**Background**

Machine shops lose coolant early because oil floats on it and shuts out the air. Skimming works best in idle hours, when the oil has risen and nobody is there. We want a portable belt oil skimmer with a timer, which stands on the lid of a coolant tank or parts washer. We are a sheet-metal and machining shop, and will build 1,500 a year. There is no money for stamping dies or moulds.

**Goals**

- Lift at least 3 litres of floating oil an hour.
- Work with the liquid as low as 220 mm under the lid.
- Follow a daily programme in steps of 30 minutes or finer, and also run by hand.
- Drain by gravity into a hose of 3/4 in bore.
- Belt life of 2,000 running hours.
- With the unit off the tank, belt and wiping parts change by hand, without tools and with a push under 60 N.
- Factory cost of at most 150 dollars.

**Constraints**

- All that hangs in the tank passes an opening cut with a 50.8 mm (2 in) hole saw. Two M6 or 1/4 in bolts, 92 mm apart, hold the unit. The customer cuts the opening where the unit needs it.
- The tank's floor lies 380 mm under the lid.
- Above the lid: at most 200 mm high, on 220 x 200 mm, without hose and cord.
- At most 4.5 kg, carried in one hand; the grip bears a jerk of 100 N.
- A sideways knock of 50 N at the bottom end leaves no lasting bend.
- Water-based coolant and mineral oil up to 70 °C.
- 115 V, 60 Hz, NEMA 5-15 outlet, at most 2 A. At most 0.1 ohm from the plug's earth pin to the housing.

**Design reasoning**

## What 3 litres an hour asks of the belt

A 25.4 mm belt on a 38 mm drum at 30 rpm runs at π × 38 × 30 = 3.6 m/min. Its two faces bring up 3.58 × 60 × 0.0254 × 2 = 10.9 m² an hour, so 3 L/h needs a film of 0.28 mm on each face. I expect about 0.35 mm, which a test must confirm.

The other cases are the 50 N knock on the tail, with a lever of up to 286 mm to the mounting plate, and the 100 N jerk on the handle.

## Everything reaches in from one side

The belt is a closed loop, and must come off without tools. So the motor shaft, the arm and the trough all reach into or around it from the housing's side, and the other side carries only a guard that a hand takes off. The two oil pockets join only behind the belt, and the gap between them is open at the front.

The guard is there because the running belt can cut a hand. Its lower edge stays 3 mm over the lid. Beside the rising run it alone would leave a gap of 11 mm, which a finger could enter from under the housing. A tab on the base narrows this to 3.5 mm.

The oil then has to leave under the housing. A hat-shaped base, 46 mm high, makes a tunnel for the chute. The stack is plate 4 + base 46 + housing 89 + handle 34 = 173 mm.

| Choice | Taken | Rejected | Why it loses |
|---|---|---|---|
| Belt | hard stainless strip | polyurethane | hot water-based coolant near 70 °C ages common grades |
| Tension | spring in the arm | fixed centres | 0.1 mm of error changes the pull by about 58 N a run |
| | | weighted tail | 29 N of pull needs 3 kg more, so about 7.1 kg |
| Wiping | flexible blades | rigid scrapers | they would need belt and trough true to tenths of a millimetre |
| Outlet | under the housing | at the guard's side | a channel there closes the gap through which the belt comes off |
| Housing | folded sheet, 1.2 and 1.5 mm | moulded | needs a mould |
| | | 3 mm sheet | adds about 1.1 kg and breaks the mass limit |
| Timing | bought panel time switch | own electronics | development and approval spread over only 1,500 a year |

## A belt thin enough for small drums

The opening limits the tail pulley to a 32 mm drum with 38 mm flanges. Bending stress is E × t / D = 190,000 × 0.05 / 32 = 297 MPa for a 0.05 mm belt. At 0.1 mm it would double, and the welded seam would suffer first.

Both pulleys leave 1.6 mm between belt and flange. The tail drum is crowned by 0.15 mm, to carry the belt on its middle. The head drum has two rows of hollows that break the oil film, beside a round band 6 mm wide that keeps the belt from kinking over their edges.

## An arm that is also the tensioner

A 12.92 mm rod slides in an 18 mm tube reamed to 13 mm. Above it sits a spring of 22 coils in 1.2 mm wire. Its rate is 70,000 × 1.2⁴ / (8 × 10.8³ × 22) = 0.65 N/mm. Squeezed from 102 to 58 mm it gives 29 N; lifted by 20 mm, 42 N. With some 3 N of slider weight, each run carries 16 N.

At a friction of 0.1 the belt slips at about 5 N, against under 2 N of estimated drag. A caught finger or rag therefore stalls the belt, not the motor. A bronze bush in a slot of the tube keeps the pulleys parallel, and catches the rod when the belt is off.

The tube hangs from a tongue of the arm plate, 30 mm wide, between the belt's runs. Without credit for the gusset, a knock on the pulley's lowest edge bends it at 50 × 288 / (30 × 4² / 6) = 180 MPa. Three millimetres would give 320 MPa, over the 230 MPa yield of 304.

## Getting the oil off and out

Two nitrile wipers lean together like a tent over the descending run. Free, each tip would stand 3 mm past the belt, so the blade flexes and follows wear. Belt drag pushes the wipers down into their holders, which need no fastener.

The chute falls 5 degrees and leaves the spout's tip 4.3 mm over the lid. At 7.5 degrees the tip would lie 2 mm below it. The pockets themselves are level and keep a film of oil.

## Mains over a wet tank

The gearmotor hangs inside the pulley wall, with a V-ring on its shaft. Both louvres face down. Live passes a 1 A fuse and the time switch. Cord earth goes straight to a stud on the chassis, and a second wire goes on to the cover. A service loop lets the cover lift off with its leads attached.

## Pieces and how they are made

With no stamping dies, flat sheet parts are laser cut or turret punched and most round parts are turned. Sheet bends have an inside radius of one thickness, except in the wiper holders' wider hems.

| Pieces | Material | Process and what it asks |
|---|---|---|
| Chassis, base, fork, arm plate | 304 | laser, brake; reliefs where bends meet or end within the sheet |
| Cover | 304, 1.2 mm | turret punch with louvre tool, brake; louvres clear of bends |
| Guard | 304, 1.2 mm | laser, brake; reliefs at the corners |
| Trough sheets, wiper holders | 304 | laser, folded where needed, TIG; seams the torch reaches |
| Gusset | 304, 4 mm | laser |
| Arm tube | 304 | sawn, milled, reamed; wall to spare |
| Slide rod | 304 | turned, milled, ground |
| Spout | 304 | turned, lip milled |
| Handle | 304 rod | bent, tapped; threads clear of bends |
| Head pulley, axle | 303 | turned; a free-cutting grade |
| Tail pulley | acetal | turned; loose bore for swelling |
| Guide bush | phosphor bronze | turned |
| Spring | 301 wire | coiled, stress relieved |
| Belt | 301 strip | cut, laser welded, edges deburred, polished |
| Wipers | nitrile sheet | steel-rule die, one thickness |

Bought: gearmotor, 72 mm time switch, V-ring, cord set, fuse holder, clips and fasteners.

## Order of assembly

1. Weld arm, fork with rod, and trough. Press nuts and studs into the chassis, then spot weld it to the base.
2. Fit cord, fuse and loom on the open floor, then the motor over them.
3. Fit handle and timer to the cover, connect it beside the chassis, and screw it on.
4. Bolt on the arm; insert spring, rod and tail pulley; fit the guide bush.
5. Slide in the trough with its wipers and lock it. Fit seal and head pulley, lift the fork, slip on the belt, and screw on the guard by hand.
6. Test earth, insulation, direction, tracking and switching.

## Check against the brief

- **Oil, 3 L/h:** to be tested; it rests on the film, which is thinner with oil at 70 °C. If that falls short, the belt needs a faster gearmotor.
- **Liquid 220 mm down:** met. The tail flange's top lies 248 mm under the lid.
- **Programme:** met, 15-minute steps and a hand switch.
- **Drain and hose:** met by a 19 mm spout and a falling chute, for hose walls up to 4 mm; a thicker one would touch the lid. The unit must stand level, with the spout at the lid's edge, so that the hose can fall from there.
- **Belt life:** to be tested. I estimate a million laps, or 3,900 hours.
- **Changing belt and wipers:** met, about 45 N with the slider's weight, under the 60 N allowed, and no tools. The wiper on the timer's side points at the head pulley and must be flexed past it. The belt's edges are thin, so use gloves. These don't help someone who touches the running belt, which can cut a hand. So its edges are deburred and, above the lid, a guard boxes belt and head pulley in against the housing. Two knurled screws let it come off by hand; pull the plug first.
- **Cost:** not costed. Folded sheet, the bought timer and the direct-drive gearmotor serve it, but a costing must show the 150 dollars before release.
- **Opening:** met, but tight. The tail pulley clears by 0.4 mm at its corners. Belt and gusset clear by about 1.7 mm, and the belt by 0.6 mm if it wanders to a flange. M6 bolts leave the unit more play than that in their slots, 0.95 mm across and 3.35 mm along, so centre it on the opening, with the guard off, before tightening them.
- **Bolts:** met, slots of 7.9 x 12.7 mm on 92 mm centres. But base and arm plate are drawn only 68 mm long, and miss the arm's studs at 87 mm and the trough's lock screw at 96 mm. Both must grow to the housing's 108 mm.
- **Tank floor:** met. The tail reaches 286 mm, and about 332 mm with the belt off, of the 380 mm there.
- **Room above the lid:** met, 173 mm high on 194 x 170 mm, within 200 mm on 220 x 200 mm.
- **Mass:** not shown yet; an estimated 3.9 kg, or 4.1 kg with cord and wiring, against 4.5 kg. The longer base and arm plate add about 0.24 kg, and 5 mm instead of 4 mm for the plate another 0.1 kg. That makes about 4.4 kg, so a finished unit must be weighed.
- **Handle:** met for the grip, where 100 × 102 / 4 over 47 mm³ is under 55 MPa even at the tapped ends. The cover's thin top under its feet is to be tested.
- **Knock:** not met yet. The gusset's toe is the weak spot, at an estimated 214 to 236 MPa against 230. An arm plate 5 mm thick should bring this down to about 150 MPa, and must then be tested; the opening has no room for a longer gusset.
- **Coolant at 70 °C:** to be tested, chiefly the acetal bore's swelling.
- **Supply:** met; the motor takes about 0.5 A, against a limit of 2 A.
- **Earth:** to be tested on each unit.

design.py (build123d, millimetres) builds the pieces and their assembly, and ends with product, the parts list, where each made piece names the folder of its shop programs. Its other words: bodies: what moves as one, the first standing still; joins: how the copies of a body hold; joints: a tree, each at 0 in the pose drawn; holds_by: the pair that keeps a setting, or hand, or load; loose: taken away before the rest moves; stops: copies that meet at the end of a range; couples: gears, screws, belts and cables; springs: their two ends; order: each copy with the way it comes from, and how far; show: about six seconds of the product at work; stands: false if it is held, hung or bolted down; mounted: what a wall, door or bench holds; in_place: wound, tied or threaded where it sits; yearly: how many are made in a year; spec: the ratings, loads, sizes and flows of such a product; harnesses: wires and cables with their ends, holds and runs, cut to length. Part 1 of 2:

FILE: design.py
"""Belt oil skimmer with a 24-hour timer: 1 in steel belt, nominal 12 in reach (286 mm), 115 V."""
from math import asin, cos, degrees, radians, sin, tan

from build123d import *


# Stainless sheet; every bend has an inside radius of one thickness
THIN, SHEET, FORK_T = 1.2, 1.5, 2.5  # cover, trough and guard; chassis and base; fork
PLATE = 4
M4_CLEAR, M5_CLEAR, M6_CLEAR = 4.5, 5.5, 6.6
M4_CLINCH, M5_CLINCH = 5.4, 6.4  # holes for self-clinching nuts

# Housing: x from the pulley side, y from the timer end, z from its underside
MOUNT_Z, BASE_H = 286, 46  # the tank's lid lies at MOUNT_Z
FLOOR_Z = MOUNT_Z + PLATE + BASE_H
BOX_W, BOX_L, BOX_H, LIP_H = 108, 150, 89, 11
SEAM = 0.2  # between the flanges at a corner of the cover
INSET = THIN + 0.3  # from the cover's outside to the chassis
FLANGE = 15  # on the chassis' ends
COVER_SCREWS = [(9.5, 63), (82, 7.5)]
LOUVRE_L, LOUVRE_W, LOUVRE_H = 86, 13, 6
END_LOUVRE_Z, BACK_LOUVRE_Z = 46, 66
HANDLE_D, HANDLE_SPAN, HANDLE_H, HANDLE_R, HANDLE_X = 8, 102, 34, 12, 32
HANDLE_THREAD, HANDLE_RUNOUT = 10, 3  # M4
HANDLE_FEET = [(HANDLE_X, (BOX_L + side * HANDLE_SPAN) / 2) for side in (-1, 1)]
TIMER_X, TIMER_Z = 61.5, 50
TIMER_W, TIMER_CUTOUT = 72, 68.3  # IEC 61554 panel instrument, 72 x 72
TIMER_DEPTH, BEZEL_H, DIAL_H, HUB_R, DIAL_R, RING_R = 24, 6, 11, 17, 24, 31.5
OVERRIDE_AT, OVERRIDE_TRAVEL = (-20, -28), 3  # the timer's hand switch, from the dial's middle
CATCH_Z, CATCH_L, CATCH_R = 3, 16, 0.4  # two beads in the timer's lid snap into its bezel

# Wiring, in the housing's frame
CORD_AT, BUSH_HOLE, BUSH_FLATS, CORD_D = (30, 132), 14, 12.6, 7.8
JACKET_Z, SUPPLY_AT = 44, (13, 132, 34)  # where the cord's cores part, and where it plugs into the loom
EARTH_AT, FUSE_AT = (66, 136), (47, 20)  # x, y of M4 clinch studs in the floor
LOOP_AT, BRANCH_AT = (25, 60), (50, 70)  # and of those for two P-clips; the base hides their heads
FLOOR_STUDS = [EARTH_AT, FUSE_AT, LOOP_AT, BRANCH_AT]
COVER_EARTH_AT, COVER_CLIP_AT = (90, 76), (45, 44)  # weld studs, which leave no mark outside: x, y under the top; y, z in the back
STUD_L, STUD_FLANGE, STAR_T, RING_T, PLAIN_T, NUT_H = 12, 1, 0.5, 0.8, 0.8, 3.2  # M4 studs, toothed washer, ring terminal, washer and nut
LOOP_D, BRANCH_D = 8, 6  # P-clips for five wires in their sleeve, and for three
BAND_W, BAND_T, BAND_LEG = 10, 1.2, 8  # BAND_LEG: from the bundle's side to the stud

# Belt drive
BELT_X, BELT_Y, BELT_W = -19.5, 64, 25.4
BELT_T = 0.05
HEAD_Z, HEAD_DRUM, HEAD_FLANGE, HEAD_W = 381, 38, 47, 35
TAIL_DRUM, TAIL_FLANGE, TAIL_W = 32, 38, 33
CROWN, CROWN_W = 0.15, 8  # the tail drum carries the belt on its middle, and spares its edges
TAIL_Z = TAIL_FLANGE / 2
TRACK_W, RIM, EDGE = 28.6, 1.5, 0.3  # between the flanges; their thickness at the rim; chamfers
CENTRES = HEAD_Z - TAIL_Z
BELT_LEAN = degrees(asin((HEAD_DRUM - TAIL_DRUM) / 2 / CENTRES))
SPLINES, SPLINE_DEPTH, SPLINE_R, SPLINE_L = 8, 1.2, 12.5, 11
SPLINE_BAND = 6  # left round between two rows of splines, so that the belt can't kink over their edges
SET_SCREW_AT = 6.5  # from the pulley's middle
SHAFT_D, SHAFT_FLAT, SHAFT_L = 8, 3.2, 34  # the flat is measured from the axis
MOTOR_X = INSET + SHEET
MOTOR_HOLES = [(y, z) for y in (0, 40) for z in (-18, 18)]  # from the shaft
SHAFT_HOLE, SEAL_L = 9, 3  # for a V-ring VA-007, whose lip runs on the outside of the wall
GEARBOX_T, STATOR_AT, STACK, COIL = 22, 36, 20, 11
ROTOR_Y, ROTOR_PIN, FAN_AT = 36, 5, 76

# Trough: x from the housing's pulley side, y from the descending run, z from the pockets' underside
TROUGH_W, TROUGH_H, TROUGH_Z = 64, 30, 303
POCKET_L, CHUTE_H = 45, 29.8
CHUTE_L, FALL = 113, 5
APEX, LEAN = 42.5, 18  # the pockets' inner walls point at the belt at this height and angle
TROUGH_Y = BELT_Y - (HEAD_DRUM + BELT_T) / 2 + (HEAD_Z - TROUGH_Z - APEX) * tan(radians(BELT_LEAN))
WIPER_W, WIPER_L, WIPER_T = 33, 50, 3  # flat nitrile, 80 Shore A; free, its tip would stand 3 past the belt
FLEX, FLEX_R = 11, 160  # the belt bends it back by this angle, at this radius, and it presses with 0.4 N
WIPER_FOOT = WIPER_L - radians(FLEX) * (FLEX_R + WIPER_T / 2)  # what stays straight
HOLDER_T, HOLDER_H, HOLDER_LIP, HOLDER_LEAN = 0.8, 30, 9, 25  # stands on the pocket's floor and leans on its wall
HOLDER_GAP = WIPER_T + 0.4  # the wiper drops in and lifts out by hand
SPOUT_D, SPOUT_BORE, SPOUT_L, SPOUT_H, SPOUT_R = 19, 17, 31, 11, 5  # takes a hose of 3/4 in bore
CLAMP_L, BEAD_D, BEAD_W, BEAD_RAMP = 11, 20.5, 3, 20  # its root is left round and beaded for a 9 mm hose clamp (DIN 3017)
SPOUT_Y = -21
CHUTE_NOSE = (CHUTE_H - THIN) * tan(radians(FALL))
LOCK_X, LOCK_Z = 94, 22.5  # the trough's lock screw

# Base and arm plate: y from their middle
BASE_W, FOOT_W, FOOT_R = 68, 112, 5
BASE_Y = TROUGH_Y - TROUGH_W / 2 - SHEET + BASE_W / 2  # the trough lies against the front wall
SLOT_X, SLOT_W, SLOT_L, BOLT_SPAN, STUD_X = 44.5, 7.9, 12.7, 92, 87  # slots for M6 or 1/4 in tank bolts
TONGUE_W, TONGUE_L, TONGUE_R, TONGUE_Y = 30, 31, 14, BELT_Y - BASE_Y
REST_X, REST_Y, REST_W, WINDOW_L = 16, 0, 10, 32  # a tab, bent up out of the window, carries the chute
REST_TOP = [(x, TROUGH_Z - MOUNT_Z - x * tan(radians(FALL))) for x in (REST_X - REST_W / 2, REST_X + REST_W / 2)]
LOCK_AT = (LOCK_X * cos(radians(FALL)) + LOCK_Z * sin(radians(FALL)), TROUGH_Z - LOCK_X * sin(radians(FALL)) + LOCK_Z * cos(radians(FALL)))

# Guard over belt and head pulley, in the housing's frame; it ends 3 over the lid
GUARD_X, GUARD_REAR, GUARD_SIDES = -48.7, -1.5, (21.3, 91.7)
GUARD_FOOT, GUARD_TOP, GUARD_EAR = -47, 74, 12
GUARD_SCREWS = [(11, 54), (102, 11)]  # y, z in the pulley wall, clear of the gearbox
TAB_Y, TAB_W = 42.25, 9.5  # on the base, from its middle: keeps fingers under the housing from the rising run

# Tension arm
TUBE_D, TUBE_BORE, TUBE_L = 18, 13, 130  # bore reamed H7
LUG_W, LUG_H, LUG_PLAY = 6, 3, 0.2  # two lugs on the tube's top place it in the tongue and set its slot square
GUIDE_FROM, GUIDE_TO, GUIDE_W = 34, 124, 6  # the slot's ends, from the tube's top
GUSSET_W, GUSSET_H, GUSSET_CLIP, GUSSET_TIP = 17, 32, 4, 2
FORK_GAP, FORK_W, FORK_H = TAIL_W + 1, 16, 27.5  # FORK_H: from the axle to its top
ROD_D, ROD_EDGE, ROD_Z, GUIDE_Z, SEAT_Z = TUBE_BORE - 0.08, 0.5, TAIL_Z + FORK_H, 210.5, 228
ROD_FLAT, ROD_FLAT_L = 5.5, 8
SPIGOT_D, SPIGOT_FLAT, SPIGOT_PLAY = 8, 2.5, 0.2  # the flat sets the fork square to the guide screw
LIFT, SPRING_D, SPRING_WIRE, SPRING_COILS, SPRING_FREE = 20, 12, 1.2, 22, 102
SPRING_L = MOUNT_Z - SEAT_Z
PIN_D, PIN_L, CENTRE_HOLE = 9, SPRING_L - LIFT, 2  # guides the spring and ends the lift
GUIDE_D, GUIDE_BORE, GUIDE_L = GUIDE_W - 0.04, 4.2, 4  # shifted on its screw, the bush trims the tail's tracking by 0.7 degrees each way
AXLE_D, AXLE_L, TAIL_BORE, AXLE_HOLE = 6, 48, 6.2, 6.4
WASHER_T, CLIP_T, GROOVE_D, GROOVE_W = 1.6, 0.7, 5, 0.75  # DIN 6799 size 5
GROOVE_AT = FORK_GAP / 2 + FORK_T + WASHER_T + 0.25

UP, DOWN = (Align.CENTER, Align.CENTER, Align.MIN), (Align.CENTER, Align.CENTER, Align.MAX)
ON_BASE = (Align.CENTER, Align.MIN)


def bent(t, *corners):
    """Section of a folded sheet, from the corners of its middle line."""
    with BuildSketch() as section:
        with BuildLine():
            FilletPolyline(*corners, radius=1.5 * t)
        trace(line_width=t)
    return section.sketch


def slope(z, under=0):
    """The point (y, z) on the plane that lies so far under the face of the front pocket's inner wall."""
    return -(APEX - z) * tan(radians(LEAN)) + under / cos(radians(LEAN)), z


def make_cover():
    mid, bend = THIN / 2, 2 * THIN + SEAM  # bend: with its corner relief
    top = BOX_H - mid
    louvres = [Plane((BOX_W / 2, BOX_L, END_LOUVRE_Z), (-1, 0, 0), (0, 1, 0)), Plane((BOX_W, BOX_L / 2, BACK_LOUVRE_Z), (0, 1, 0), (1, 0, 0))]
    with BuildPart() as hood:
        Wedge(LOUVRE_L, LOUVRE_H, LOUVRE_W, LOUVRE_H, LOUVRE_W, LOUVRE_L - LOUVRE_H, LOUVRE_W, rotation=(90, 0, 0), align=(Align.CENTER, Align.MIN, Align.CENTER))
    with BuildPart() as cover:
        with BuildSketch(Plane.XZ.offset(-bend)):  # lip, top and back
            add(bent(THIN, (mid, BOX_H - LIP_H), (mid, top), (BOX_W - mid, top), (BOX_W - mid, 0)))
        extrude(amount=2 * bend - BOX_L)
        with BuildSketch(Plane.YZ.offset(bend)):  # both ends
            add(bent(THIN, (mid, 0), (mid, top), (BOX_L - mid, top), (BOX_L - mid, 0)))
        extrude(amount=BOX_W - 2 * bend)
        with Locations(*[(BOX_W / 2, y, BOX_H - bend) for y in (mid, BOX_L - mid)]):  # under the bends the walls widen to close the corners
            Box(BOX_W, THIN, BOX_H - bend, align=DOWN)
        for x, high in ((mid, LIP_H), (BOX_W - mid, BOX_H)):
            with Locations((x, BOX_L / 2, BOX_H - bend)):
                Box(THIN, BOX_L - 2 * (THIN + SEAM), high - bend, align=DOWN)
        for wall in louvres:
            add(wall * hood.part)
            add(wall.offset(-THIN) * hood.part, mode=Mode.SUBTRACT)
        with BuildSketch(Plane.XZ):
            with Locations((TIMER_X, TIMER_Z)):
                Rectangle(TIMER_CUTOUT, TIMER_CUTOUT)
        extrude(amount=-THIN, mode=Mode.SUBTRACT)
        with BuildSketch(Plane.XZ):
            with Locations(*COVER_SCREWS):
                Circle(M4_CLEAR / 2)
        extrude(amount=-BOX_L, mode=Mode.SUBTRACT)
        with Locations(*[(x, y, BOX_H) for x, y in HANDLE_FEET]):
            Hole(M4_CLEAR / 2, THIN)
    return cover.part


def make_chassis():
    mid, bend = SHEET / 2, 2 * SHEET
    wall, front, rear = INSET + mid, INSET + mid, BOX_L - INSET - mid
    top, edge = BOX_H - 2 * THIN, BOX_W - THIN - SEAM
    with BuildPart() as chassis:
        with BuildSketch(Plane.XZ.offset(-INSET - bend)):  # pulley wall and floor
            add(bent(SHEET, (wall, top), (wall, mid), (edge, mid)))
        extrude(amount=2 * (INSET + bend) - BOX_L)
        with BuildSketch(Plane.XY.offset(bend)):  # the wall's flanges
            add(bent(SHEET, (INSET + FLANGE, front), (wall, front), (wall, rear), (INSET + FLANGE, rear)))
        extrude(amount=top - bend)
        with BuildSketch(Plane.YZ.offset(edge)):  # the floor's flanges
            add(bent(SHEET, (front, FLANGE), (front, mid), (rear, mid), (rear, FLANGE)))
        extrude(amount=INSET + FLANGE + SHEET - edge)
        with BuildSketch(Plane.XZ):
            with Locations(*COVER_SCREWS):
                Circle(M4_CLINCH / 2)
        extrude(amount=-BOX_L, mode=Mode.SUBTRACT)
        with BuildSketch(Plane.YZ):
            with Locations((BELT_Y, HEAD_Z - FLOOR_Z)):
                Circle(SHAFT_HOLE / 2)
                with Locations(*MOTOR_HOLES):
                    Circle(M4_CLEAR / 2)
            with Locations(*GUARD_SCREWS):
                Circle(M4_CLINCH / 2)
        extrude(amount=MOTOR_X, mode=Mode.SUBTRACT)
        with BuildSketch():
            with Locations(CORD_AT):
                Circle(BUSH_HOLE / 2)
                Rectangle(BUSH_HOLE, BUSH_FLATS, mode=Mode.INTERSECT)
            with Locations(*FLOOR_STUDS):
                Circle(2)
        extrude(amount=SHEET, mode=Mode.SUBTRACT)
    return chassis.part


def make_guard():
    """Open towards the housing and the lid."""
    mid, bend = THIN / 2, 2 * THIN + SEAM
    front, (low, high) = GUARD_X + mid, GUARD_SIDES
    with BuildPart() as guard:
        with BuildSketch(Plane.XY.offset(GUARD_FOOT)):  # front and sides
            add(bent(THIN, (GUARD_REAR, low + mid), (front, low + mid), (front, high - mid), (GUARD_REAR, high - mid)))
        extrude(amount=GUARD_TOP - bend - GUARD_FOOT)
        with BuildSketch(Plane.XZ.offset(-low - bend)):  # front and top
            add(bent(THIN, (front, GUARD_FOOT), (front, GUARD_TOP - mid), (GUARD_REAR, GUARD_TOP - mid)))
        extrude(amount=2 * bend + low - high)
        with Locations((GUARD_X + bend, (low + high) / 2, GUARD_TOP)):  # behind its bend the top widens over the sides
            Box(GUARD_REAR - GUARD_X - bend, high - low, THIN, align=(Align.MIN, Align.CENTER, Align.MAX))
        for (y, z), side, way in zip(GUARD_SCREWS, (low + mid, high - mid), (-1, 1)):  # ears on the pulley wall
            with BuildSketch(Plane.XY.offset(z - GUARD_EAR / 2)):
                add(bent(THIN, (front / 2, side), (INSET - mid, side), (INSET - mid, y + way * GUARD_EAR / 2)))
            extrude(amount=GUARD_EAR)
        with Locations((0, low, TROUGH_Z + TROUGH_H / 2 - FLOOR_Z)):  # the front pocket reaches out through this side
            Box(4 * POCKET_L, 4 * THIN, TROUGH_H + 3, mode=Mode.SUBTRACT)
        with BuildSketch(Plane.YZ):
            with Locations(*GUARD_SCREWS):
                Circle(M4_CLEAR / 2)
        extrude(amount=MOTOR_X, mode=Mode.SUBTRACT)
    return guard.part


def make_handle():
    half, top = HANDLE_SPAN / 2, HANDLE_H - HANDLE_D / 2
    with BuildPart() as handle:
        with BuildLine(Plane.YZ):
            FilletPolyline((-half, 0), (-half, top), (half, top), (half, 0), radius=HANDLE_R)
        with BuildSketch():
            with Locations((0, -half)):
                Circle(HANDLE_D / 2)
        sweep()
        with GridLocations(0, HANDLE_SPAN, 1, 2):
            Cylinder(2, HANDLE_THREAD, align=UP, mode=Mode.SUBTRACT)  # M4
            Cylinder(1.65, HANDLE_THREAD + HANDLE_RUNOUT - 1, align=UP, mode=Mode.SUBTRACT)
    return handle.part


def foot():
    """Outline and mounting slots that base and arm plate share."""
    with BuildSketch() as outline:
        RectangleRounded(BOX_W, FOOT_W, FOOT_R, align=(Align.MIN, Align.CENTER))
        with Locations((SLOT_X, 0)), GridLocations(0, BOLT_SPAN, 1, 2):
            SlotOverall(SLOT_L, SLOT_W, rotation=90, mode=Mode.SUBTRACT)
    return outline.sketch


def make_base():
    low, high, wall = SHEET / 2, BASE_H - SHEET / 2, (BASE_W - SHEET) / 2
    with BuildPart() as base:
        with BuildSketch(Plane.YZ):
            add(bent(SHEET, (-FOOT_W / 2, low), (-wall, low), (-wall, high), (wall, high), (wall, low), (FOOT_W / 2, low)))
        extrude(amount=BOX_W)
        extrude(foot(), BASE_H, mode=Mode.INTERSECT)
        with Locations((0, TAB_Y)):  # room for the tab's bend, with reliefs
            Box(4 * SHEET, TAB_W + 2 * SHEET, 4 * SHEET, mode=Mode.SUBTRACT)
        with BuildSketch(Plane.XZ.offset(-TAB_Y)):
            add(bent(SHEET, (3 * SHEET, low), (low, low), (low, high)))
        extrude(amount=TAB_W / 2, both=True)
        with Locations((STUD_X, 0)), GridLocations(0, BOLT_SPAN, 1, 2):
            Hole(M6_CLEAR / 2)
        with BuildSketch(Plane.XZ):
            with Locations((LOCK_AT[0], LOCK_AT[1] - MOUNT_Z - PLATE)):
                Circle(M5_CLEAR / 2)
        extrude(amount=BASE_W, mode=Mode.SUBTRACT)
    return base.part


def arm_plate_outline():
    with BuildSketch() as outline:
        add(foot())
        with Locations((0, TONGUE_Y)):  # the tongue reaches in between the belt's runs
            RectangleRounded(2 * TONGUE_L, TONGUE_W, TONGUE_R)
        fillet(outline.vertices().filter_by(lambda v: abs(v.X) < 0.01 and abs(v.Y - TONGUE_Y) < TONGUE_W), PLATE)
        reach = (TUBE_D + TUBE_BORE * cos(asin(LUG_W / TUBE_BORE))) / 2  # between the middles of the tube's lugs
        with Locations((BELT_X, TONGUE_Y)), GridLocations(0, reach, 1, 2):
            Rectangle(LUG_W + LUG_PLAY, TUBE_D - reach + LUG_PLAY, mode=Mode.SUBTRACT)
        with Locations((REST_X, REST_Y)):
            Rectangle(REST_W + 2 * PLATE, WINDOW_L, align=(Align.CENTER, Align.MAX), mode=Mode.SUBTRACT)
            with GridLocations(REST_W + PLATE, 0, 2, 1):
                SlotOverall(2 * PLATE, PLATE, rotation=90, mode=Mode.SUBTRACT)  # bend reliefs
    return outline.sketch


def make_arm_plate():
    mid, upright = PLATE / 2, REST_Y - 1.5 * PLATE
    with BuildPart() as plate:
        extrude(arm_plate_outline(), PLATE)
        with BuildSketch(Plane.YZ.offset(REST_X)):
            add(bent(PLATE, (REST_Y + PLATE, mid), (upright, mid), (upright, REST_TOP[0][1])))
        extrude(amount=REST_W / 2, both=True)
        with Locations(Pos(Z=TROUGH_Z - MOUNT_Z) * Rot(Y=FALL) * Pos(REST_X, upright)):  # its top falls with the chute
            Box(2 * REST_W, 2 * PLATE, PLATE, align=UP, mode=Mode.SUBTRACT)
        with Locations((STUD_X, 0)), GridLocations(0, BOLT_SPAN, 1, 2):
            Hole(3)  # M6 clinch studs
    return plate.part


def make_arm_tube():
    with BuildPart() as tube:
        Cylinder(TUBE_D / 2, TUBE_L, align=DOWN)
        with BuildSketch():
            Circle(TUBE_D / 2)
            Rectangle(LUG_W, TUBE_D, mode=Mode.INTERSECT)
        extrude(amount=LUG_H)
        with Locations(Plane.YX.offset(TUBE_L)):
            CounterSinkHole(TUBE_BORE / 2, TUBE_BORE / 2 + ROD_EDGE, counter_sink_angle=90)
        with BuildSketch(Plane.YZ):
            with Locations((0, -(GUIDE_FROM + GUIDE_TO) / 2)):
                SlotOverall(GUIDE_TO - GUIDE_FROM, GUIDE_W, rotation=90)
        extrude(amount=-TUBE_D, mode=Mode.SUBTRACT)
    return tube.part


def make_gusset():
    with BuildPart() as gusset:
        with BuildSketch():  # the clipped corner clears the tube's weld
            Polygon((0, -GUSSET_CLIP), (0, -GUSSET_H), (GUSSET_TIP, -GUSSET_H), (GUSSET_W, -GUSSET_TIP), (GUSSET_W, 0), (GUSSET_CLIP, 0), align=None)
        extrude(amount=PLATE)
    return gusset.part


def make_slide_rod():
    with BuildPart() as rod:
        Cylinder(ROD_D / 2, SEAT_Z - ROD_Z, align=UP)
        chamfer(rod.edges().group_by(Axis.Z)[-1], ROD_EDGE)
        Cylinder(SPIGOT_D / 2, FORK_T, align=DOWN)
        with Locations((0, 0, SEAT_Z - ROD_Z)):
            Cylinder(PIN_D / 2, PIN_L, align=UP)
        chamfer(rod.edges().group_by(Axis.Z)[0] + rod.edges().group_by(Axis.Z)[-1], ROD_EDGE)
        with Locations((-SPIGOT_FLAT, 0)):
            Box(SPIGOT_D, SPIGOT_D, FORK_T, align=(Align.MAX, Align.CENTER, Align.MAX), mode=Mode.SUBTRACT)
        with Locations((0, 0, SEAT_Z - ROD_Z + PIN_L)):
            Cone(0, CENTRE_HOLE * tan(radians(30)), CENTRE_HOLE, align=DOWN, mode=Mode.SUBTRACT)
        with Locations(Plane((-ROD_FLAT, 0, GUIDE_Z - ROD_Z), (0, 0, 1), (-1, 0, 0))):
            Box(ROD_FLAT_L, ROD_D, ROD_D, align=UP, mode=Mode.SUBTRACT)  # seat of the guide bush
            Hole(2)  # M4
    return rod.part


def make_guide_bush():
    with BuildPart() as bush:
        Cylinder(GUIDE_D / 2, GUIDE_L, align=UP)
        Hole(GUIDE_BORE / 2)
    return bush.part


def make_spring():
    with BuildPart() as spring:
        Cylinder(SPRING_D / 2, SPRING_L, align=UP)
        Hole(SPRING_D / 2 - SPRING_WIRE)
    return spring.part


def spigot_hole():
    with BuildSketch() as hole:
        Circle((SPIGOT_D + SPIGOT_PLAY) / 2)
        split(bisect_by=Plane.YZ.offset(-SPIGOT_FLAT - SPIGOT_PLAY / 2))
    return hole.sketch


def make_fork():
    leg, top = (FORK_GAP + FORK_T) / 2, FORK_H - FORK_T / 2
    with BuildPart() as fork:
        with BuildSketch(Plane.XZ):
            add(bent(FORK_T, (-leg, -FORK_W / 2), (-leg, top), (leg, top), (leg, -FORK_W / 2)))
        extrude(amount=FORK_W / 2, both=True)
        with BuildSketch(Plane.YZ):
            Circle(FORK_W / 2)
            Rectangle(FORK_W, FORK_H, align=ON_BASE)
            Circle(AXLE_HOLE / 2, mode=Mode.SUBTRACT)
        extrude(amount=FORK_GAP, both=True, mode=Mode.INTERSECT)
        extrude(spigot_hole(), FORK_H, mode=Mode.SUBTRACT)
    return fork.part


def spool(drum, flange, width, bore, crown=0):
    """A pulley about z, whose flanges are bevelled to lead the belt in."""
    half = [(bore / 2, width / 2), (flange / 2, width / 2), (flange / 2, width / 2 - RIM), (drum / 2 - crown, TRACK_W / 2), (drum / 2, CROWN_W / 2)]
    with BuildPart() as pulley:
        with BuildSketch(Plane.XZ):
            Polygon(*[(r, -z) for r, z in half], *half[::-1], align=None)
        revolve(axis=Axis.Z)
        ends = pulley.faces().filter_by(Plane.XY)
        chamfer(ends.edges(), EDGE)
    return pulley.part


def make_head_pulley():
    with BuildPart() as pulley:
        add(spool(HEAD_DRUM, HEAD_FLANGE, HEAD_W, SHAFT_D))  # bore H7
        with Locations(*[(0, 0, side * (SPLINE_BAND + SPLINE_L) / 2) for side in (-1, 1)]), PolarLocations(HEAD_DRUM / 2 - SPLINE_DEPTH + SPLINE_R, SPLINES):
            Cylinder(SPLINE_R, SPLINE_L, mode=Mode.SUBTRACT)
        with Locations(Plane.YZ), Locations((0, SET_SCREW_AT)):
            Cylinder(2.5, HEAD_DRUM, align=UP, mode=Mode.SUBTRACT)  # M5 for the set screw
    return pulley.part


def make_tail_pulley():
    return spool(TAIL_DRUM, TAIL_FLANGE, TAIL_W, TAIL_BORE, CROWN)


def make_axle():
    with BuildPart() as axle:
        Cylinder(AXLE_D / 2, AXLE_L)
        chamfer(axle.edges().filter_by(GeomType.CIRCLE), EDGE)
        with BuildSketch(Plane.XZ):
            with Locations(*[(GROOVE_D / 2, side * (GROOVE_AT + GROOVE_W / 2)) for side in (-1, 1)]):
                Rectangle(AXLE_D, GROOVE_W, align=(Align.MIN, Align.CENTER))
        revolve(axis=Axis.Z, mode=Mode.SUBTRACT)
    return axle.part


def make_belt():
    with BuildPart() as belt:
        with BuildSketch():
            for grow, mode in ((BELT_T, Mode.ADD), (0, Mode.SUBTRACT)):
                head, tail = Vector(HEAD_DRUM / 2 + grow, 0), Vector(TAIL_DRUM / 2 + grow, 0)
                top = [Vector(0, CENTRES) + head.rotate(Axis.Z, a) for a in (-BELT_LEAN, 90, 180 + BELT_LEAN)]
                bottom = [tail.rotate(Axis.Z, a) for a in (180 + BELT_LEAN, 270, -BELT_LEAN)]
                with BuildLine():
                    ThreePointArc(*top)
                    Line(top[-1], bottom[0])
                    ThreePointArc(*bottom)
                    Line(bottom[-1], top[0])
                make_face(mode=mode)
        extrude(amount=BELT_W / 2, both=True)
    return belt.part


def pocket_section():
    mid, side = THIN / 2, (THIN - TROUGH_W) / 2
    return bent(THIN, (side, TROUGH_H), (side, mid), slope(mid, mid), slope(TROUGH_H - mid * sin(radians(LEAN)), mid))


def make_pocket():
    with BuildPart() as pocket:
        with BuildSketch(Plane.YZ):
            add(pocket_section())
        extrude(amount=POCKET_L / 2, both=True)
    return pocket.part


def make_pocket_end():
    with BuildPart() as end:
        with BuildSketch() as outline:
            Polygon((-TROUGH_W / 2, TROUGH_H), (-TROUGH_W / 2, 0), slope(0, THIN), slope(TROUGH_H, THIN), align=None)
            fillet(outline.vertices().group_by(Axis.Y)[0], 2 * THIN)
        extrude(amount=THIN)
    return end.part


def make_gap_plate():
    """Shuts the chute behind the belt."""
    side = [slope(TROUGH_H), slope(THIN)]
    with BuildPart() as plate:
        with BuildSketch():
            Polygon(*side, *[(-y, z) for y, z in side[::-1]], align=None)
        extrude(amount=THIN)
    return plate.part


def make_chute():
    mid, side = THIN / 2, (TROUGH_W - THIN) / 2
    with BuildPart() as chute:
        with BuildSketch(Plane.YZ.offset(CHUTE_L)):
            add(bent(THIN, (-side, CHUTE_H), (-side, mid), (side, mid), (side, CHUTE_H)))
        extrude(amount=-CHUTE_L - CHUTE_H)
        with BuildSketch(Plane.XZ):  # the walls are mitred to meet the level pockets
            Polygon((0, THIN), (0, 0), (CHUTE_L, 0), (CHUTE_L, CHUTE_H), (-CHUTE_NOSE, CHUTE_H), align=None)
        extrude(amount=TROUGH_W, both=True, mode=Mode.INTERSECT)
        with Locations(Plane.XZ), Locations((LOCK_X, LOCK_Z)):
            Cylinder(M5_CLINCH / 2, TROUGH_W, align=UP, mode=Mode.SUBTRACT)
    return chute.part


def make_chute_end():
    with BuildPart() as end:
        with BuildSketch() as outline:
            Rectangle(TROUGH_W, CHUTE_H, align=ON_BASE)
            fillet(outline.vertices().group_by(Axis.Y)[0], 2 * THIN)
            with Locations((SPOUT_Y, SPOUT_D / 2)):
                Circle(SPOUT_D / 2 - THIN, mode=Mode.SUBTRACT)
        extrude(amount=THIN)
    return end.part


def make_spout():
    with BuildPart() as spout:
        with BuildSketch():
            with Locations((0, SPOUT_BORE / 2)):
                Rectangle(SPOUT_L, (SPOUT_D - SPOUT_BORE) / 2, align=(Align.MIN, Align.MIN))
            with Locations((CLAMP_L, SPOUT_D / 2)):  # the bead ramps up from the tip's side
                Trapezoid(BEAD_W, (BEAD_D - SPOUT_D) / 2, 90, BEAD_RAMP, align=(Align.MIN, Align.MIN))
        revolve(axis=Axis.X)
        with BuildSketch(Plane.XZ):  # beyond the bead it is an open lip
            with Locations((CLAMP_L + BEAD_W, SPOUT_H - SPOUT_D / 2)):
                RectangleRounded(2 * SPOUT_L, SPOUT_D, SPOUT_R, align=(Align.MIN, Align.MIN))
        extrude(amount=SPOUT_D, both=True, mode=Mode.SUBTRACT)
    return spout.part


def make_wiper_holder():
    with BuildPart() as holder:
        with BuildSketch(Plane.XZ):
            with Locations((0, HOLDER_GAP / 2)):
                SlotCenterToCenter(WIPER_W, HOLDER_GAP + 2 * HOLDER_T)
                SlotCenterToCenter(WIPER_W, HOLDER_GAP, mode=Mode.SUBTRACT)
                Rectangle(WIPER_W - 2 * HOLDER_LIP, 2 * HOLDER_GAP, align=ON_BASE, mode=Mode.SUBTRACT)
        extrude(amount=-HOLDER_H)
    return holder.part


def make_wiper():
    """As it sits, bent back by the belt."""
    with BuildPart() as wiper:
        Box(WIPER_W, WIPER_FOOT, WIPER_T, align=(Align.CENTER, Align.MIN, Align.MIN))
        revolve(wiper.faces().sort_by(Axis.Y)[-1], Axis((0, WIPER_FOOT, WIPER_T + FLEX_R), (1, 0, 0)), FLEX)
    return wiper.part


# Bought units. The gearmotor's face lies on z = 0 and its shaft points to -z
BLADE, PUSH_ON = (6.3, 0.8, 8), 6  # DIN 46244; a receptacle seats this far above the root
COIL_BLADES = [(-8, y, STATOR_AT + STACK + COIL) for y in (-8, 8)]
TIMER_BLADES = [(x, 20, -TIMER_DEPTH) for x in (-18, -6, 6, 18)]  # live, neutral, neutral out, switched
BLOCK_H, FUSE_Z, FUSE_D = 6, 15, 5.2
FUSE_Y = 15  # from the holder's stud, whose nut stays 8 from all that is live
FUSE_BLADES = [(x, FUSE_Y, BLOCK_H) for x in (-16, 16)]


def make_gearbox():
    rear = STATOR_AT + STACK
    with BuildPart() as gearbox:
        with BuildSketch():
            with Locations((18, 0)):
                RectangleRounded(76, 56, 8)
        extrude(amount=GEARBOX_T)
        with Locations((ROTOR_Y, 0, GEARBOX_T)):
            with GridLocations(0, 48, 1, 2):
                Cylinder(3.5, rear + 3 - GEARBOX_T, align=UP)  # posts through the stator
        with Locations((ROTOR_Y, 0, rear + 3)):
            Box(13, 56, 2, align=UP)
            Cylinder(8, 9, align=UP)  # rear bearing
            Hole(ROTOR_PIN / 2 + 0.04, 10)
        Cylinder(SHAFT_D / 2 + 0.03, GEARBOX_T - 2, align=UP, mode=Mode.SUBTRACT)
        with Locations(*MOTOR_HOLES):
            Cylinder(2, 12, align=UP, mode=Mode.SUBTRACT)  # M4
    return gearbox.part


def make_stator():
    with BuildPart() as stator:
        with BuildSketch(Plane.XY.offset(STATOR_AT)):
            with Locations((ROTOR_Y - 10, 0)):
                RectangleRounded(64, 61, 3)
            with Locations((12, 0)):
                Rectangle(12, 36, mode=Mode.SUBTRACT)  # window for the coil
            with Locations((ROTOR_Y, 0)):
                Circle(15, mode=Mode.SUBTRACT)
                with GridLocations(0, 48, 1, 2):
                    Circle(3.5, mode=Mode.SUBTRACT)
        extrude(amount=STACK)
    return stator.part


def make_coil():
    with BuildPart() as coil:
        with Locations((0, 0, STATOR_AT + STACK / 2)):
            Box(12 + 2 * COIL, 35, STACK + 2 * COIL)
            fillet(coil.edges().filter_by(Axis.Y), 5)
            Box(12, 35, STACK, mode=Mode.SUBTRACT)
        with Locations(*COIL_BLADES):
            Box(*BLADE, align=UP)
    return coil.part


def make_rotor():
    with BuildPart() as rotor:
        with Locations((0, 0, STATOR_AT)):
            Cylinder(14.7, STACK, align=UP)
        with Locations((0, 0, GEARBOX_T + 0.1)):
            Cylinder(ROTOR_PIN / 2, FAN_AT + 4 - GEARBOX_T, align=UP)
    return rotor.part


def make_fan():
    with BuildPart() as fan:
        Cylinder(7, 10)
        with PolarLocations(16, 5):
            Box(22, 14, 1, rotation=(30, 0, 0))
        Hole(ROTOR_PIN / 2)
    return fan.part


def make_motor_shaft():
    with BuildPart() as shaft:
        with Locations((0, 0, -SHAFT_L)):
            Cylinder(SHAFT_D / 2, SHAFT_L + GEARBOX_T - 2.1, align=UP)
            chamfer(shaft.edges().group_by(Axis.Z)[0], 0.7)
            with Locations((SHAFT_FLAT, 0)):
                Box(SHAFT_D, SHAFT_D, 22, align=(Align.MIN, Align.CENTER, Align.MIN), mode=Mode.SUBTRACT)
    return shaft.part


def make_shaft_seal():
    """A V-ring, stretched from 6 onto the shaft and drawn a few tenths into it; its lip is pressed back by 0.7 on z = 0"""
    r = SHAFT_D / 2 - 0.15
    with BuildPart() as seal:
        with BuildSketch(Plane.XZ):
            Polygon((r, 0.8), (r + 2, 0), (r + 2.2, 0.4), (r + 0.8, 1.2), (r + 2, 1.5), (r + 2, SEAL_L), (r, SEAL_L), align=None)
        revolve(axis=Axis.Z)
    return seal.part


def catches():
    with BuildPart() as beads:
        with Locations((0, 0, CATCH_Z)), GridLocations(TIMER_W, 0, 2, 1):
            Cylinder(CATCH_R, CATCH_L, rotation=(90, 0, 0))
    return beads.part


def make_timer_case():
    """The panel's face lies on z = 0."""
    body = TIMER_CUTOUT - 0.5
    with BuildPart() as case:
        with BuildSketch():
            RectangleRounded(TIMER_W, TIMER_W, 3)
        extrude(amount=BEZEL_H)
        fillet(case.edges().group_by(Axis.Z)[-1], 1)
        Cylinder(HUB_R, DIAL_H, align=UP)
        Cylinder(5.5, DIAL_H + 1, align=UP)
        with Locations((0, 5 - HUB_R, DIAL_H)):
            Box(1, 6, 0.6, mode=Mode.SUBTRACT)  # pointer
        with Locations((OVERRIDE_AT[0] - OVERRIDE_TRAVEL / 2, OVERRIDE_AT[1], BEZEL_H)):
            Box(2 + OVERRIDE_TRAVEL, 2.6, 2, align=DOWN, mode=Mode.SUBTRACT)  # slot of the hand switch
        add(catches(), mode=Mode.SUBTRACT)
        Box(body, body, TIMER_DEPTH, align=DOWN)
        with BuildSketch(Plane.XZ):  # catches behind the panel
            Polygon((body / 2, -THIN), (body / 2, -9), (TIMER_CUTOUT / 2 + 0.6, -THIN), align=None)
            mirror(about=Plane.YZ)
        extrude(amount=8, both=True)
        with Locations(*TIMER_BLADES):
            Box(*BLADE, align=DOWN)
    return case.part


def make_timer_switch():
    with BuildPart() as slider:
        with Locations((*OVERRIDE_AT, BEZEL_H - 2)):
            Box(2, 2.5, 5, align=UP)
        fillet(slider.edges().group_by(Axis.Z)[-1], 0.5)
    return slider.part


def make_timer_ring():
    """The turning carrier of the tabs."""
    with BuildPart() as ring:
        with Locations((0, 0, BEZEL_H + 0.05)):
            Cylinder(RING_R, 2.45, align=UP)
        Hole(HUB_R + 0.05)
    return ring.part


def make_timer_dial():
    tabs, on = 96, [*range(22, 62), *range(71, 74)]  # a tab a quarter of an hour; those that are on lie further in
    with BuildPart() as dial:
        with BuildSketch(Plane.XY.offset(BEZEL_H + 2.5)):
            Circle(DIAL_R)
            Circle(HUB_R + 0.05, mode=Mode.SUBTRACT)
            for places, tip in ((on, RING_R - 3.5), (set(range(tabs)) - set(on), RING_R)):
                with Locations(*[Rot(Z=360 * k / tabs) * Pos(tip, 0) for k in places]):
                    Rectangle(tip - DIAL_R + 0.5, 1.2, align=(Align.MAX, Align.CENTER))
        extrude(amount=DIAL_H - BEZEL_H - 2.5)
        with Locations((0, 0, DIAL_H)), PolarLocations(DIAL_R - 3, 24):
            Box(4, 0.7, 0.6, mode=Mode.SUBTRACT)  # hour ticks
    return dial.part


def make_timer_lid():
    with BuildPart() as lid:
        with BuildSketch():
            RectangleRounded(TIMER_W + 4, TIMER_W + 4, 5)
        extrude(amount=DIAL_H + 3)
        fillet(lid.edges().group_by(Axis.Z)[-1], 1.5)
        with Locations((0, 0, 4)):
            Box(TIMER_W + 5.5, 5, 2)  # finger grips
        with BuildSketch():
            RectangleRounded(TIMER_W, TIMER_W, 3)
        extrude(amount=DIAL_H + 1.5, mode=Mode.SUBTRACT)
        add(catches())
    return lid.part


def make_fuse_block():
    with BuildPart() as block:
        with BuildSketch():
            with Locations((0, FUSE_Y)):
                Rectangle(40, 13)
            SlotCenterPoint((0, FUSE_Y / 2), (0, 0), 11)  # mounting lug
            Circle(M4_CLEAR / 2, mode=Mode.SUBTRACT)
        extrude(amount=BLOCK_H)
        with Locations((0, FUSE_Y, BLOCK_H)), GridLocations(16, 0, 2, 1):
            Box(4, 7, FUSE_Z - BLOCK_H + 1.4, align=UP)  # clips
        with Locations((0, FUSE_Y, FUSE_Z)):
            Cylinder(FUSE_D / 2, 20, rotation=(0, 90, 0), mode=Mode.SUBTRACT)
        with Locations(*FUSE_BLADES):
            Box(*BLADE, rotation=(0, 0, 90), align=UP)
    return block.part


def make_fuse():
    with BuildPart() as fuse:
        Cylinder(FUSE_D / 2 - 0.2, 20)
        with Locations((0, 0, -7.5), (0, 0, 7.5)):
            Cylinder(FUSE_D / 2, 5)  # caps
    return fuse.part


def clip_eye(d):
    """The middle of a P-clip's bundle, from the foot of its stud."""
    return Vector(-BAND_LEG - d / 2, 0, BAND_T + d / 2)


def make_p_clip(d):
    """Drawn shut; the bundle runs along y."""
    eye = clip_eye(d)
    with BuildPart() as clip:
        with Locations((eye.X, 0)):
            Box(BAND_W / 2 - eye.X, BAND_W, 2 * BAND_T, align=(Align.MIN, Align.CENTER, Align.MIN))
        fillet(clip.edges().filter_by(Axis.Z).group_by(Axis.X)[-1], 4)
        with Locations(Pos(eye) * Rot(X=90)):
            Cylinder(d / 2 + BAND_T, BAND_W)
            Cylinder(d / 2, BAND_W, mode=Mode.SUBTRACT)
        Hole(2.2)
    return clip.part


def make_cord_bush():
    with BuildPart() as bush:
        Cylinder(BUSH_HOLE / 2 - 0.1, SHEET + 0.1, align=UP)
        with Locations((0, 0, SHEET + 0.1)):
            Cone(BUSH_HOLE / 2 + 0.5, BUSH_HOLE / 2 - 0.9, 8, align=UP)  # snaps behind the floor
        Box(2 * BUSH_HOLE, BUSH_FLATS - 0.2, 30, mode=Mode.INTERSECT)
        Cylinder(8.5, 7.2, align=DOWN)
        Hole(CORD_D / 2)
    return bush.part


def make_plug():
    with BuildPart() as plug:
        for z, wide, deep in ((0, 26, 27), (5, 26, 27), (26, 15, 13)):
            with BuildSketch(Plane.XY.offset(z)):
                RectangleRounded(wide, deep, 0.3 * wide)
        loft(ruled=True)
        Cylinder(CORD_D / 2 + 1, 46, align=UP)
        with Locations(*[(0, 0, z) for z in range(29, 46, 4)]):
            Cylinder(CORD_D / 2 + 2, 2.4)  # ribs of the bend relief
        with Locations((0, 5.2)), GridLocations(12.7, 0, 2, 1):  # NEMA 5-15P
            Box(1.5, 6.35, 17.5, align=DOWN)
        with Locations((0, -6.7)):
            Cylinder(2.4, 20.6, align=DOWN)
    return plug.part


# Fasteners
def make_pan_screw(d, length, head, high):
    with BuildPart() as screw:
        Cylinder(head / 2, high, align=UP)
        fillet(screw.edges().group_by(Axis.Z)[-1], 0.55 * high)
        with Locations((0, 0, high)), PolarLocations(0, 2, angular_range=180):
            Box(d, 0.2 * d, high, mode=Mode.SUBTRACT)  # cross recess
        Cylinder(d / 2, length, align=DOWN)
    return screw.part


def make_motor_screw():
    with BuildPart() as screw:
        Cylinder(3.8, 2.2, align=UP)
        fillet(screw.edges().group_by(Axis.Z)[-1], 1.8)
        with BuildSketch(Plane.XY.offset(2.2)):
            RegularPolygon(1.25, 6, major_radius=False)
        extrude(amount=-1.3, mode=Mode.SUBTRACT)
        Cylinder(2, 10, align=DOWN)
    return screw.part


def make_thumb_screw():
    with BuildPart() as screw:
        Cylinder(4, 6, align=UP)
        with Locations((0, 0, 6)):
            Cylinder(8, 3.5, align=UP)  # knurled
        Cylinder(2, 8, align=DOWN)
    return screw.part


def make_set_screw():
    with BuildPart() as screw:
        Cylinder(2.5, 12, align=DOWN)
        chamfer(screw.edges().group_by(Axis.Z)[0], 0.6)
        with BuildSketch():
            RegularPolygon(1.25, 6, major_radius=False)
        extrude(amount=-3, mode=Mode.SUBTRACT)
    return screw.part


def hexagon(flats, high):
    with BuildPart() as head:
        Cylinder(flats / cos(radians(30)) / 2, high, align=UP)
        chamfer(head.edges().filter_by(GeomType.CIRCLE), 0.07 * flats)
        with BuildSketch():
            RegularPolygon(flats / 2, 6, major_radius=False)
        extrude(amount=high, mode=Mode.INTERSECT)
    return head.part


def make_cover_screw():
    with BuildPart() as screw:
        add(hexagon(7, 2.8))
        Cylinder(2, 8, align=DOWN)
    return screw.part


def make_nut(d, flats, high):
    with BuildPart() as nut:
        add(hexagon(flats, high))
        Hole(d / 2)
    return nut.part


def make_insert_nut():
    with BuildPart() as nut:
        add(hexagon(7, NUT_H))
        with Locations((0, 0, NUT_H)):
            Cone(3.3, 2.8, 1.8, align=UP)  # holds the nylon ring
        Hole(2)
    return nut.part


def make_clinch_nut(d, body, shank):
    with BuildPart() as nut:
        Cylinder(body / 2, 2, align=UP)
        Cylinder(shank / 2, 0.9, align=DOWN)
        Hole(d / 2)
    return nut.part


def make_stud(d, length):
    with BuildPart() as stud:
        Cylinder(d / 2, length, align=UP)
        chamfer(stud.edges().group_by(Axis.Z)[-1], 0.1 * d)
    return stud.part


def make_weld_stud():
    with BuildPart() as stud:
        add(make_stud(4, STUD_L))
        Cylinder(2.75, STUD_FLANGE, align=UP)
    return stud.part


def make_washer(bore, outside, t):
    with BuildPart() as washer:
        Cylinder(outside / 2, t, align=UP)
        Hole(bore / 2)
    return washer.part


def make_clip():
    with BuildPart() as clip:
        with BuildSketch():
            Circle(5.5)
            Circle(GROOVE_D / 2, mode=Mode.SUBTRACT)
            Polygon((0, -2.05), (2, -2.05), (6, -3), (6, 3), (2, 2.05), (0, 2.05), align=None, mode=Mode.SUBTRACT)
        extrude(amount=CLIP_T)
    return clip.part


def facing(at, way):
    """The place of a piece whose z axis points that way."""
    return Plane(at, z_dir=way).location

HOUSING = Pos(0, 0, FLOOR_Z)
TIMER = Plane((TIMER_X, 0, FLOOR_Z + TIMER_Z), (1, 0, 0), (0, -1, 0)).location
MOTOR = Pos(MOTOR_X, BELT_Y, HEAD_Z) * Plane.YZ.location
HEAD = Pos(BELT_X, BELT_Y, HEAD_Z) * Plane.YZ.location
TAIL = Pos(BELT_X, BELT_Y, TAIL_Z) * Plane.YZ.location
TROUGH = Pos(0, TROUGH_Y, TROUGH_Z)
CHUTE = TROUGH * Rot(Y=FALL)
HOLDER_TOP = slope(THIN + HOLDER_H * cos(radians(HOLDER_LEAN)))
SLOPES = [TROUGH * Pos(X=BELT_X) * Rot(Z=turn) * Pos(0, *HOLDER_TOP) * Rot(X=90 - HOLDER_LEAN) * Pos(0, -HOLDER_H, HOLDER_T)
          for turn in (0, 180)]  # at the holder's foot: y up the wiper, z into its pocket
PLUG = Plane((CORD_AT[0] + 75, CORD_AT[1] + 115, 13.5), (0.84, -0.55, 0), (-0.55, -0.84, 0)).location
FLOOR = HOUSING * Pos(Z=SHEET)
FUSE, EARTH = FLOOR * Pos(FUSE_AT), FLOOR * Pos(EARTH_AT)
COVER_STUDS = [HOUSING * Plane((*COVER_EARTH_AT, BOX_H - THIN), (1, -3, 0), (0, 0, -1)).location,
               HOUSING * Plane((BOX_W - THIN, *COVER_CLIP_AT), (0, 1, 0), (-1, 0, 0)).location]
RINGS = [EARTH * Pos(Z=STAR_T) * Rot(Z=180), COVER_STUDS[0] * Pos(Z=STUD_FLANGE),
         EARTH * Pos(Z=2 * STAR_T + RING_T + NUT_H) * Rot(Z=225)]  # seats of the ring terminals, each under a lock washer and nut of its own
P_CLIPS = [FLOOR * Pos(LOOP_AT), COVER_STUDS[1] * Pos(Z=STUD_FLANGE), FLOOR * Pos(BRANCH_AT) * Rot(Z=-90)]

if __name__ == "__main__":
    ends = [(0, -1), (BOX_L, 1)]
    bolts = [BASE_Y - BOLT_SPAN / 2, BASE_Y + BOLT_SPAN / 2]
    axle_ends = [TAIL, TAIL * Rot(X=180)]
    pocket, pocket_end, holder, wiper = make_pocket(), make_pocket_end(), make_wiper_holder(), make_wiper()
    pan_screw, cover_screw, motor_screw = make_pan_screw(4, 10, 8, 3.1), make_cover_screw(), make_motor_screw()
    cover_nut, stud, nut = make_clinch_nut(4, 7.9, M4_CLINCH), make_stud(6, 16), make_nut(6, 10, 5.2)
    washer, clip, thumb_screw = make_washer(6.4, 12, WASHER_T), make_clip(), make_thumb_screw()
    small_stud, weld_stud, small_nut, star = make_stud(4, STUD_L), make_weld_stud(), make_nut(4, 7, NUT_H), make_washer(4.3, 8, STAR_T)
    loop_clip, small_washer, insert_nut = make_p_clip(LOOP_D), make_washer(4.3, 9, PLAIN_T), make_insert_nut()
    assembly = Compound(children=[
        HOUSING * make_chassis(),  # Chassis-1
        HOUSING * make_cover(),  # Cover-1
        *[facing((x, y - way * (INSET + SHEET), FLOOR_Z + z), (0, -way, 0)) * cover_nut for y, way in ends for x, z in COVER_SCREWS],  # Cover nut
        *[facing((x, y, FLOOR_Z + z), (0, way, 0)) * cover_screw for y, way in ends for x, z in COVER_SCREWS],  # Cover screw
        Pos(HANDLE_X, BOX_L / 2, FLOOR_Z + BOX_H) * make_handle(),  # Handle-1
        *[facing((x, y, FLOOR_Z + BOX_H - THIN), (0, 0, -1)) * pan_screw for x, y in HANDLE_FEET],  # Handle screw
        Pos(0, BASE_Y, MOUNT_Z + PLATE) * make_base(),  # Base-1
        Pos(0, BASE_Y, MOUNT_Z) * make_arm_plate(),  # Arm plate-1
        *[Pos(STUD_X, y, MOUNT_Z) * stud for y in bolts],  # Base stud
        *[Pos(STUD_X, y, MOUNT_Z + PLATE + SHEET) * nut for y in bolts],  # Base nut
        Pos(BELT_X, BELT_Y, MOUNT_Z) * make_arm_tube(),  # Arm tube-1
        Pos(BELT_X + TUBE_D / 2, BELT_Y + PLATE / 2, MOUNT_Z) * Rot(X=90) * make_gusset(),  # Gusset-1
        Pos(BELT_X, BELT_Y, SEAT_Z) * make_spring(),  # Spring-1
        Pos(BELT_X, BELT_Y, ROD_Z) * make_slide_rod(),  # Slide rod-1
        facing((BELT_X - ROD_FLAT, BELT_Y, GUIDE_Z), (-1, 0, 0)) * make_guide_bush(),  # Guide bush-1
        facing((BELT_X - ROD_FLAT - GUIDE_L, BELT_Y, GUIDE_Z), (-1, 0, 0)) * make_pan_screw(4, 12, 8, 3.1),  # Guide screw-1
        Pos(BELT_X, BELT_Y, TAIL_Z) * make_fork(),  # Fork-1
        TAIL * make_tail_pulley(),  # Tail pulley-1
        TAIL * make_axle(),  # Axle-1
        *[end * Pos(Z=FORK_GAP / 2 + FORK_T) * washer for end in axle_ends],  # Axle washer
        *[end * Pos(Z=GROOVE_AT) * clip for end in axle_ends],  # Axle clip
        HEAD * make_head_pulley(),  # Head pulley-1
        HEAD * facing((SHAFT_FLAT + 12, 0, SET_SCREW_AT), (1, 0, 0)) * make_set_screw(),  # Set screw-1
        TAIL * make_belt(),  # Belt-1
        HOUSING * make_guard(),  # Guard-1
        *[facing((MOTOR_X, y, FLOOR_Z + z), (1, 0, 0)) * cover_nut for y, z in GUARD_SCREWS],  # Guard nut
        *[facing((INSET - THIN, y, FLOOR_Z + z), (-1, 0, 0)) * thumb_screw for y, z in GUARD_SCREWS],  # Guard screw
        *[TROUGH * Pos(X=-POCKET_L / 2) * Rot(Z=turn) * pocket for turn in (0, 180)],  # Pocket
        *[TROUGH * Pos(X=-POCKET_L - THIN / 2) * Rot(Z=turn) * Plane.YZ.offset(-THIN / 2).location * pocket_end for turn in (0, 180)],  # Pocket end
        TROUGH * Plane.YZ.location * make_gap_plate(),  # Gap plate-1
        CHUTE * make_chute(),  # Chute-1
        CHUTE * Plane.YZ.offset(CHUTE_L).location * make_chute_end(),  # Chute end-1
        CHUTE * Pos(CHUTE_L + THIN, SPOUT_Y, SPOUT_D / 2) * make_spout(),  # Spout-1
        *[place * holder for place in SLOPES],  # Wiper holder
        *[place * Pos(Y=-HOLDER_T * tan(radians(HOLDER_LEAN))) * wiper for place in SLOPES],  # Wiper
        facing((LOCK_AT[0], TROUGH_Y - TROUGH_W / 2 + THIN, LOCK_AT[1]), (0, 1, 0)) * make_clinch_nut(5, 8.7, M5_CLINCH),  # Lock nut-1
        facing((LOCK_AT[0], BASE_Y - BASE_W / 2, LOCK_AT[1]), (0, -1, 0)) * make_pan_screw(5, 6, 9.5, 3.7),  # Lock screw-1
        MOTOR * make_gearbox(),  # Gearbox-1
        MOTOR * make_stator(),  # Motor stator-1
        MOTOR * make_coil(),  # Motor coil-1
        MOTOR * Pos(X=ROTOR_Y) * make_rotor(),  # Motor rotor-1
        MOTOR * Pos(ROTOR_Y, 0, FAN_AT) * make_fan(),  # Motor fan-1
        MOTOR * make_motor_shaft(),  # Motor shaft-1
        MOTOR * Pos(Z=-SHEET) * Rot(X=180) * make_shaft_seal(),  # Shaft seal-1
        *[MOTOR * Pos(*at, -SHEET) * Rot(X=180) * motor_screw for at in MOTOR_HOLES],  # Motor screw
        TIMER * make_timer_case(),  # Timer case-1
        TIMER * make_timer_ring(),  # Timer ring-1
        TIMER * make_timer_dial(),  # Timer dial-1
        TIMER * make_timer_switch(),  # Timer switch-1
        TIMER * make_timer_lid(),  # Timer lid-1
        EARTH * Pos(Z=-SHEET) * small_stud,  # Earth stud-1
        COVER_STUDS[0] * weld_stud,  # Cover earth stud-1
        *[place * star for place in (*[seat * Pos(Z=RING_T) for seat in RINGS], EARTH)],  # Toothed washer
        *[seat * Pos(Z=RING_T + STAR_T) * small_nut for seat in RINGS],  # Earth nut
        *[HOUSING * Pos(at) * small_stud for at in (LOOP_AT, BRANCH_AT)],  # Clip stud
        COVER_STUDS[1] * weld_stud,  # Cover clip stud-1
        *[place * loop_clip for place in P_CLIPS[:2]],  # Loop clip
        P_CLIPS[2] * make_p_clip(BRANCH_D),  # Branch clip-1
        *[place * Pos(Z=2 * BAND_T) * small_washer for place in P_CLIPS],  # Clip washer
        *[place * Pos(Z=2 * BAND_T + PLAIN_T) * insert_nut for place in P_CLIPS],  # Clip nut
        FUSE * Pos(Z=-SHEET) * small_stud,  # Fuse stud-1
        FUSE * make_fuse_block(),  # Fuse block-1
        FUSE * Pos(Z=BLOCK_H) * small_nut,  # Fuse nut-1
        FUSE * Pos(0, FUSE_Y, FUSE_Z) * Rot(Y=90) * make_fuse(),  # Fuse-1
        Pos(*CORD_AT, FLOOR_Z) * make_cord_bush(),  # Cord bush-1
        PLUG * make_plug(),  # Plug-1
    ])


def made(folder, material="stainless steel 304", finish="brushed stainless steel", **more):
    return {"folder": folder, "material": material, "finish": finish, **more}


def stainless(name, material="stainless steel 304"):
    return {"bought": name, "material": material, "finish": "stainless steel"}


def clinching(name):
    """It must be harder than the sheet that it bites into."""
    return stainless(name, "hardened stainless steel")


def terminal(by, place, **more):
    """An end whose wire leaves along z, and whose blade, pins or stud lie along x."""
    return {"by": by, "at": place.position, "out": place.z_axis.direction, "row": place.x_axis.direction, **more}


def hold(place, **more):
    """A clip or breakout, which the wires pass along its y axis."""
    return {"at": place.position, "along": place.y_axis.direction, **more}


def led(*points):
    """Points in the housing's frame that the fitter leads a run through."""
    return [(HOUSING * Pos(point)).position for point in points]


GEARMOTOR = "shaded-pole gearmotor 115 V 30 W, frame 61, stack 20, 30 rpm clockwise seen on the shaft, 1 N m, with fan and thermal cut-out"
TIME_SWITCH = "24-hour time switch 72 x 72, 115 V 16 A, with override and clear snap-on lid"
WELD_STUD = {**stainless("weld stud M4 x 12, ISO 13918 PT, stainless A2-50"), "grams": 1,
             "threads": [{"male": True, "d": 4, "pitch": 0.7, "from": [0, 0, 2], "to": [0, 0, STUD_L]}]}
NYLON = {"material": "pa6", "finish": "black plastic", "grams": 0.7, "flexible": True}
DOWNHILL = Vector(1, 0, 0).rotate(Axis.Y, FALL)

# Harnesses
AMPS = 2
LUGS = [seat * Plane((0, 0, 0), (0, 0, 1), (1, 0, 0)).location for seat in RINGS]
FLOOR_EYE, COVER_EYE, BRANCH_EYE = (place * Pos(clip_eye(d)) for place, d in zip(P_CLIPS, (LOOP_D, LOOP_D, BRANCH_D)))
TIMER_ENDS = ["timer L", "timer N", "load N", "load L"]
CORD = {  # comes with its housing and ring crimped on; both pass the floor's hole before the bush is shut round the jacket
    "name": "Cord", "after": "Plug-1",
    "ends": {
        "plug": terminal("mould", PLUG * Pos(Z=46), on="Plug-1"),
        "jacket": hold(HOUSING * Pos(*CORD_AT, JACKET_Z) * Rot(X=90), by="strip"),
        "supply": terminal("Mini-Fit 2", HOUSING * Pos(SUPPLY_AT), mates="Loom.supply"),  # the half with the sockets
        "earth": terminal("ring M4", LUGS[0], on="Earth stud-1", after="Cord bush-1"),
    },
    "holds": {"bush": hold(HOUSING * Pos(CORD_AT) * Rot(X=90), by="Cord bush-1", after="Cord bush-1")},
    "runs": [
        ["plug", 370, [*CORD_AT, 90], "bush", JACKET_Z, "jacket"],
        ["jacket", 37, *led((21, 132, 58)), "supply"],
        ["jacket", 80, *led((38, 134, 59), (46, 138, 44), (43, 137, 16)), "earth"],  # the longest core: the last to be strained if the cord slips
    ],
    "cables": [{"kind": "3x0.82 mains cord SJTO 18/3", "d": CORD_D, "from": "plug", "to": "jacket",
                "cores": [["L", "L", "1", "black", AMPS], ["N", "N", "2", "white", AMPS], ["PE", "E", "3", "green"]]}],
    "wires": [["L", "jacket.1", "supply.1", "AWG18 black", AMPS], ["N", "jacket.2", "supply.2", "AWG18 white", AMPS], ["PE", "jacket.3", "earth.1", "AWG18 green"]],
}
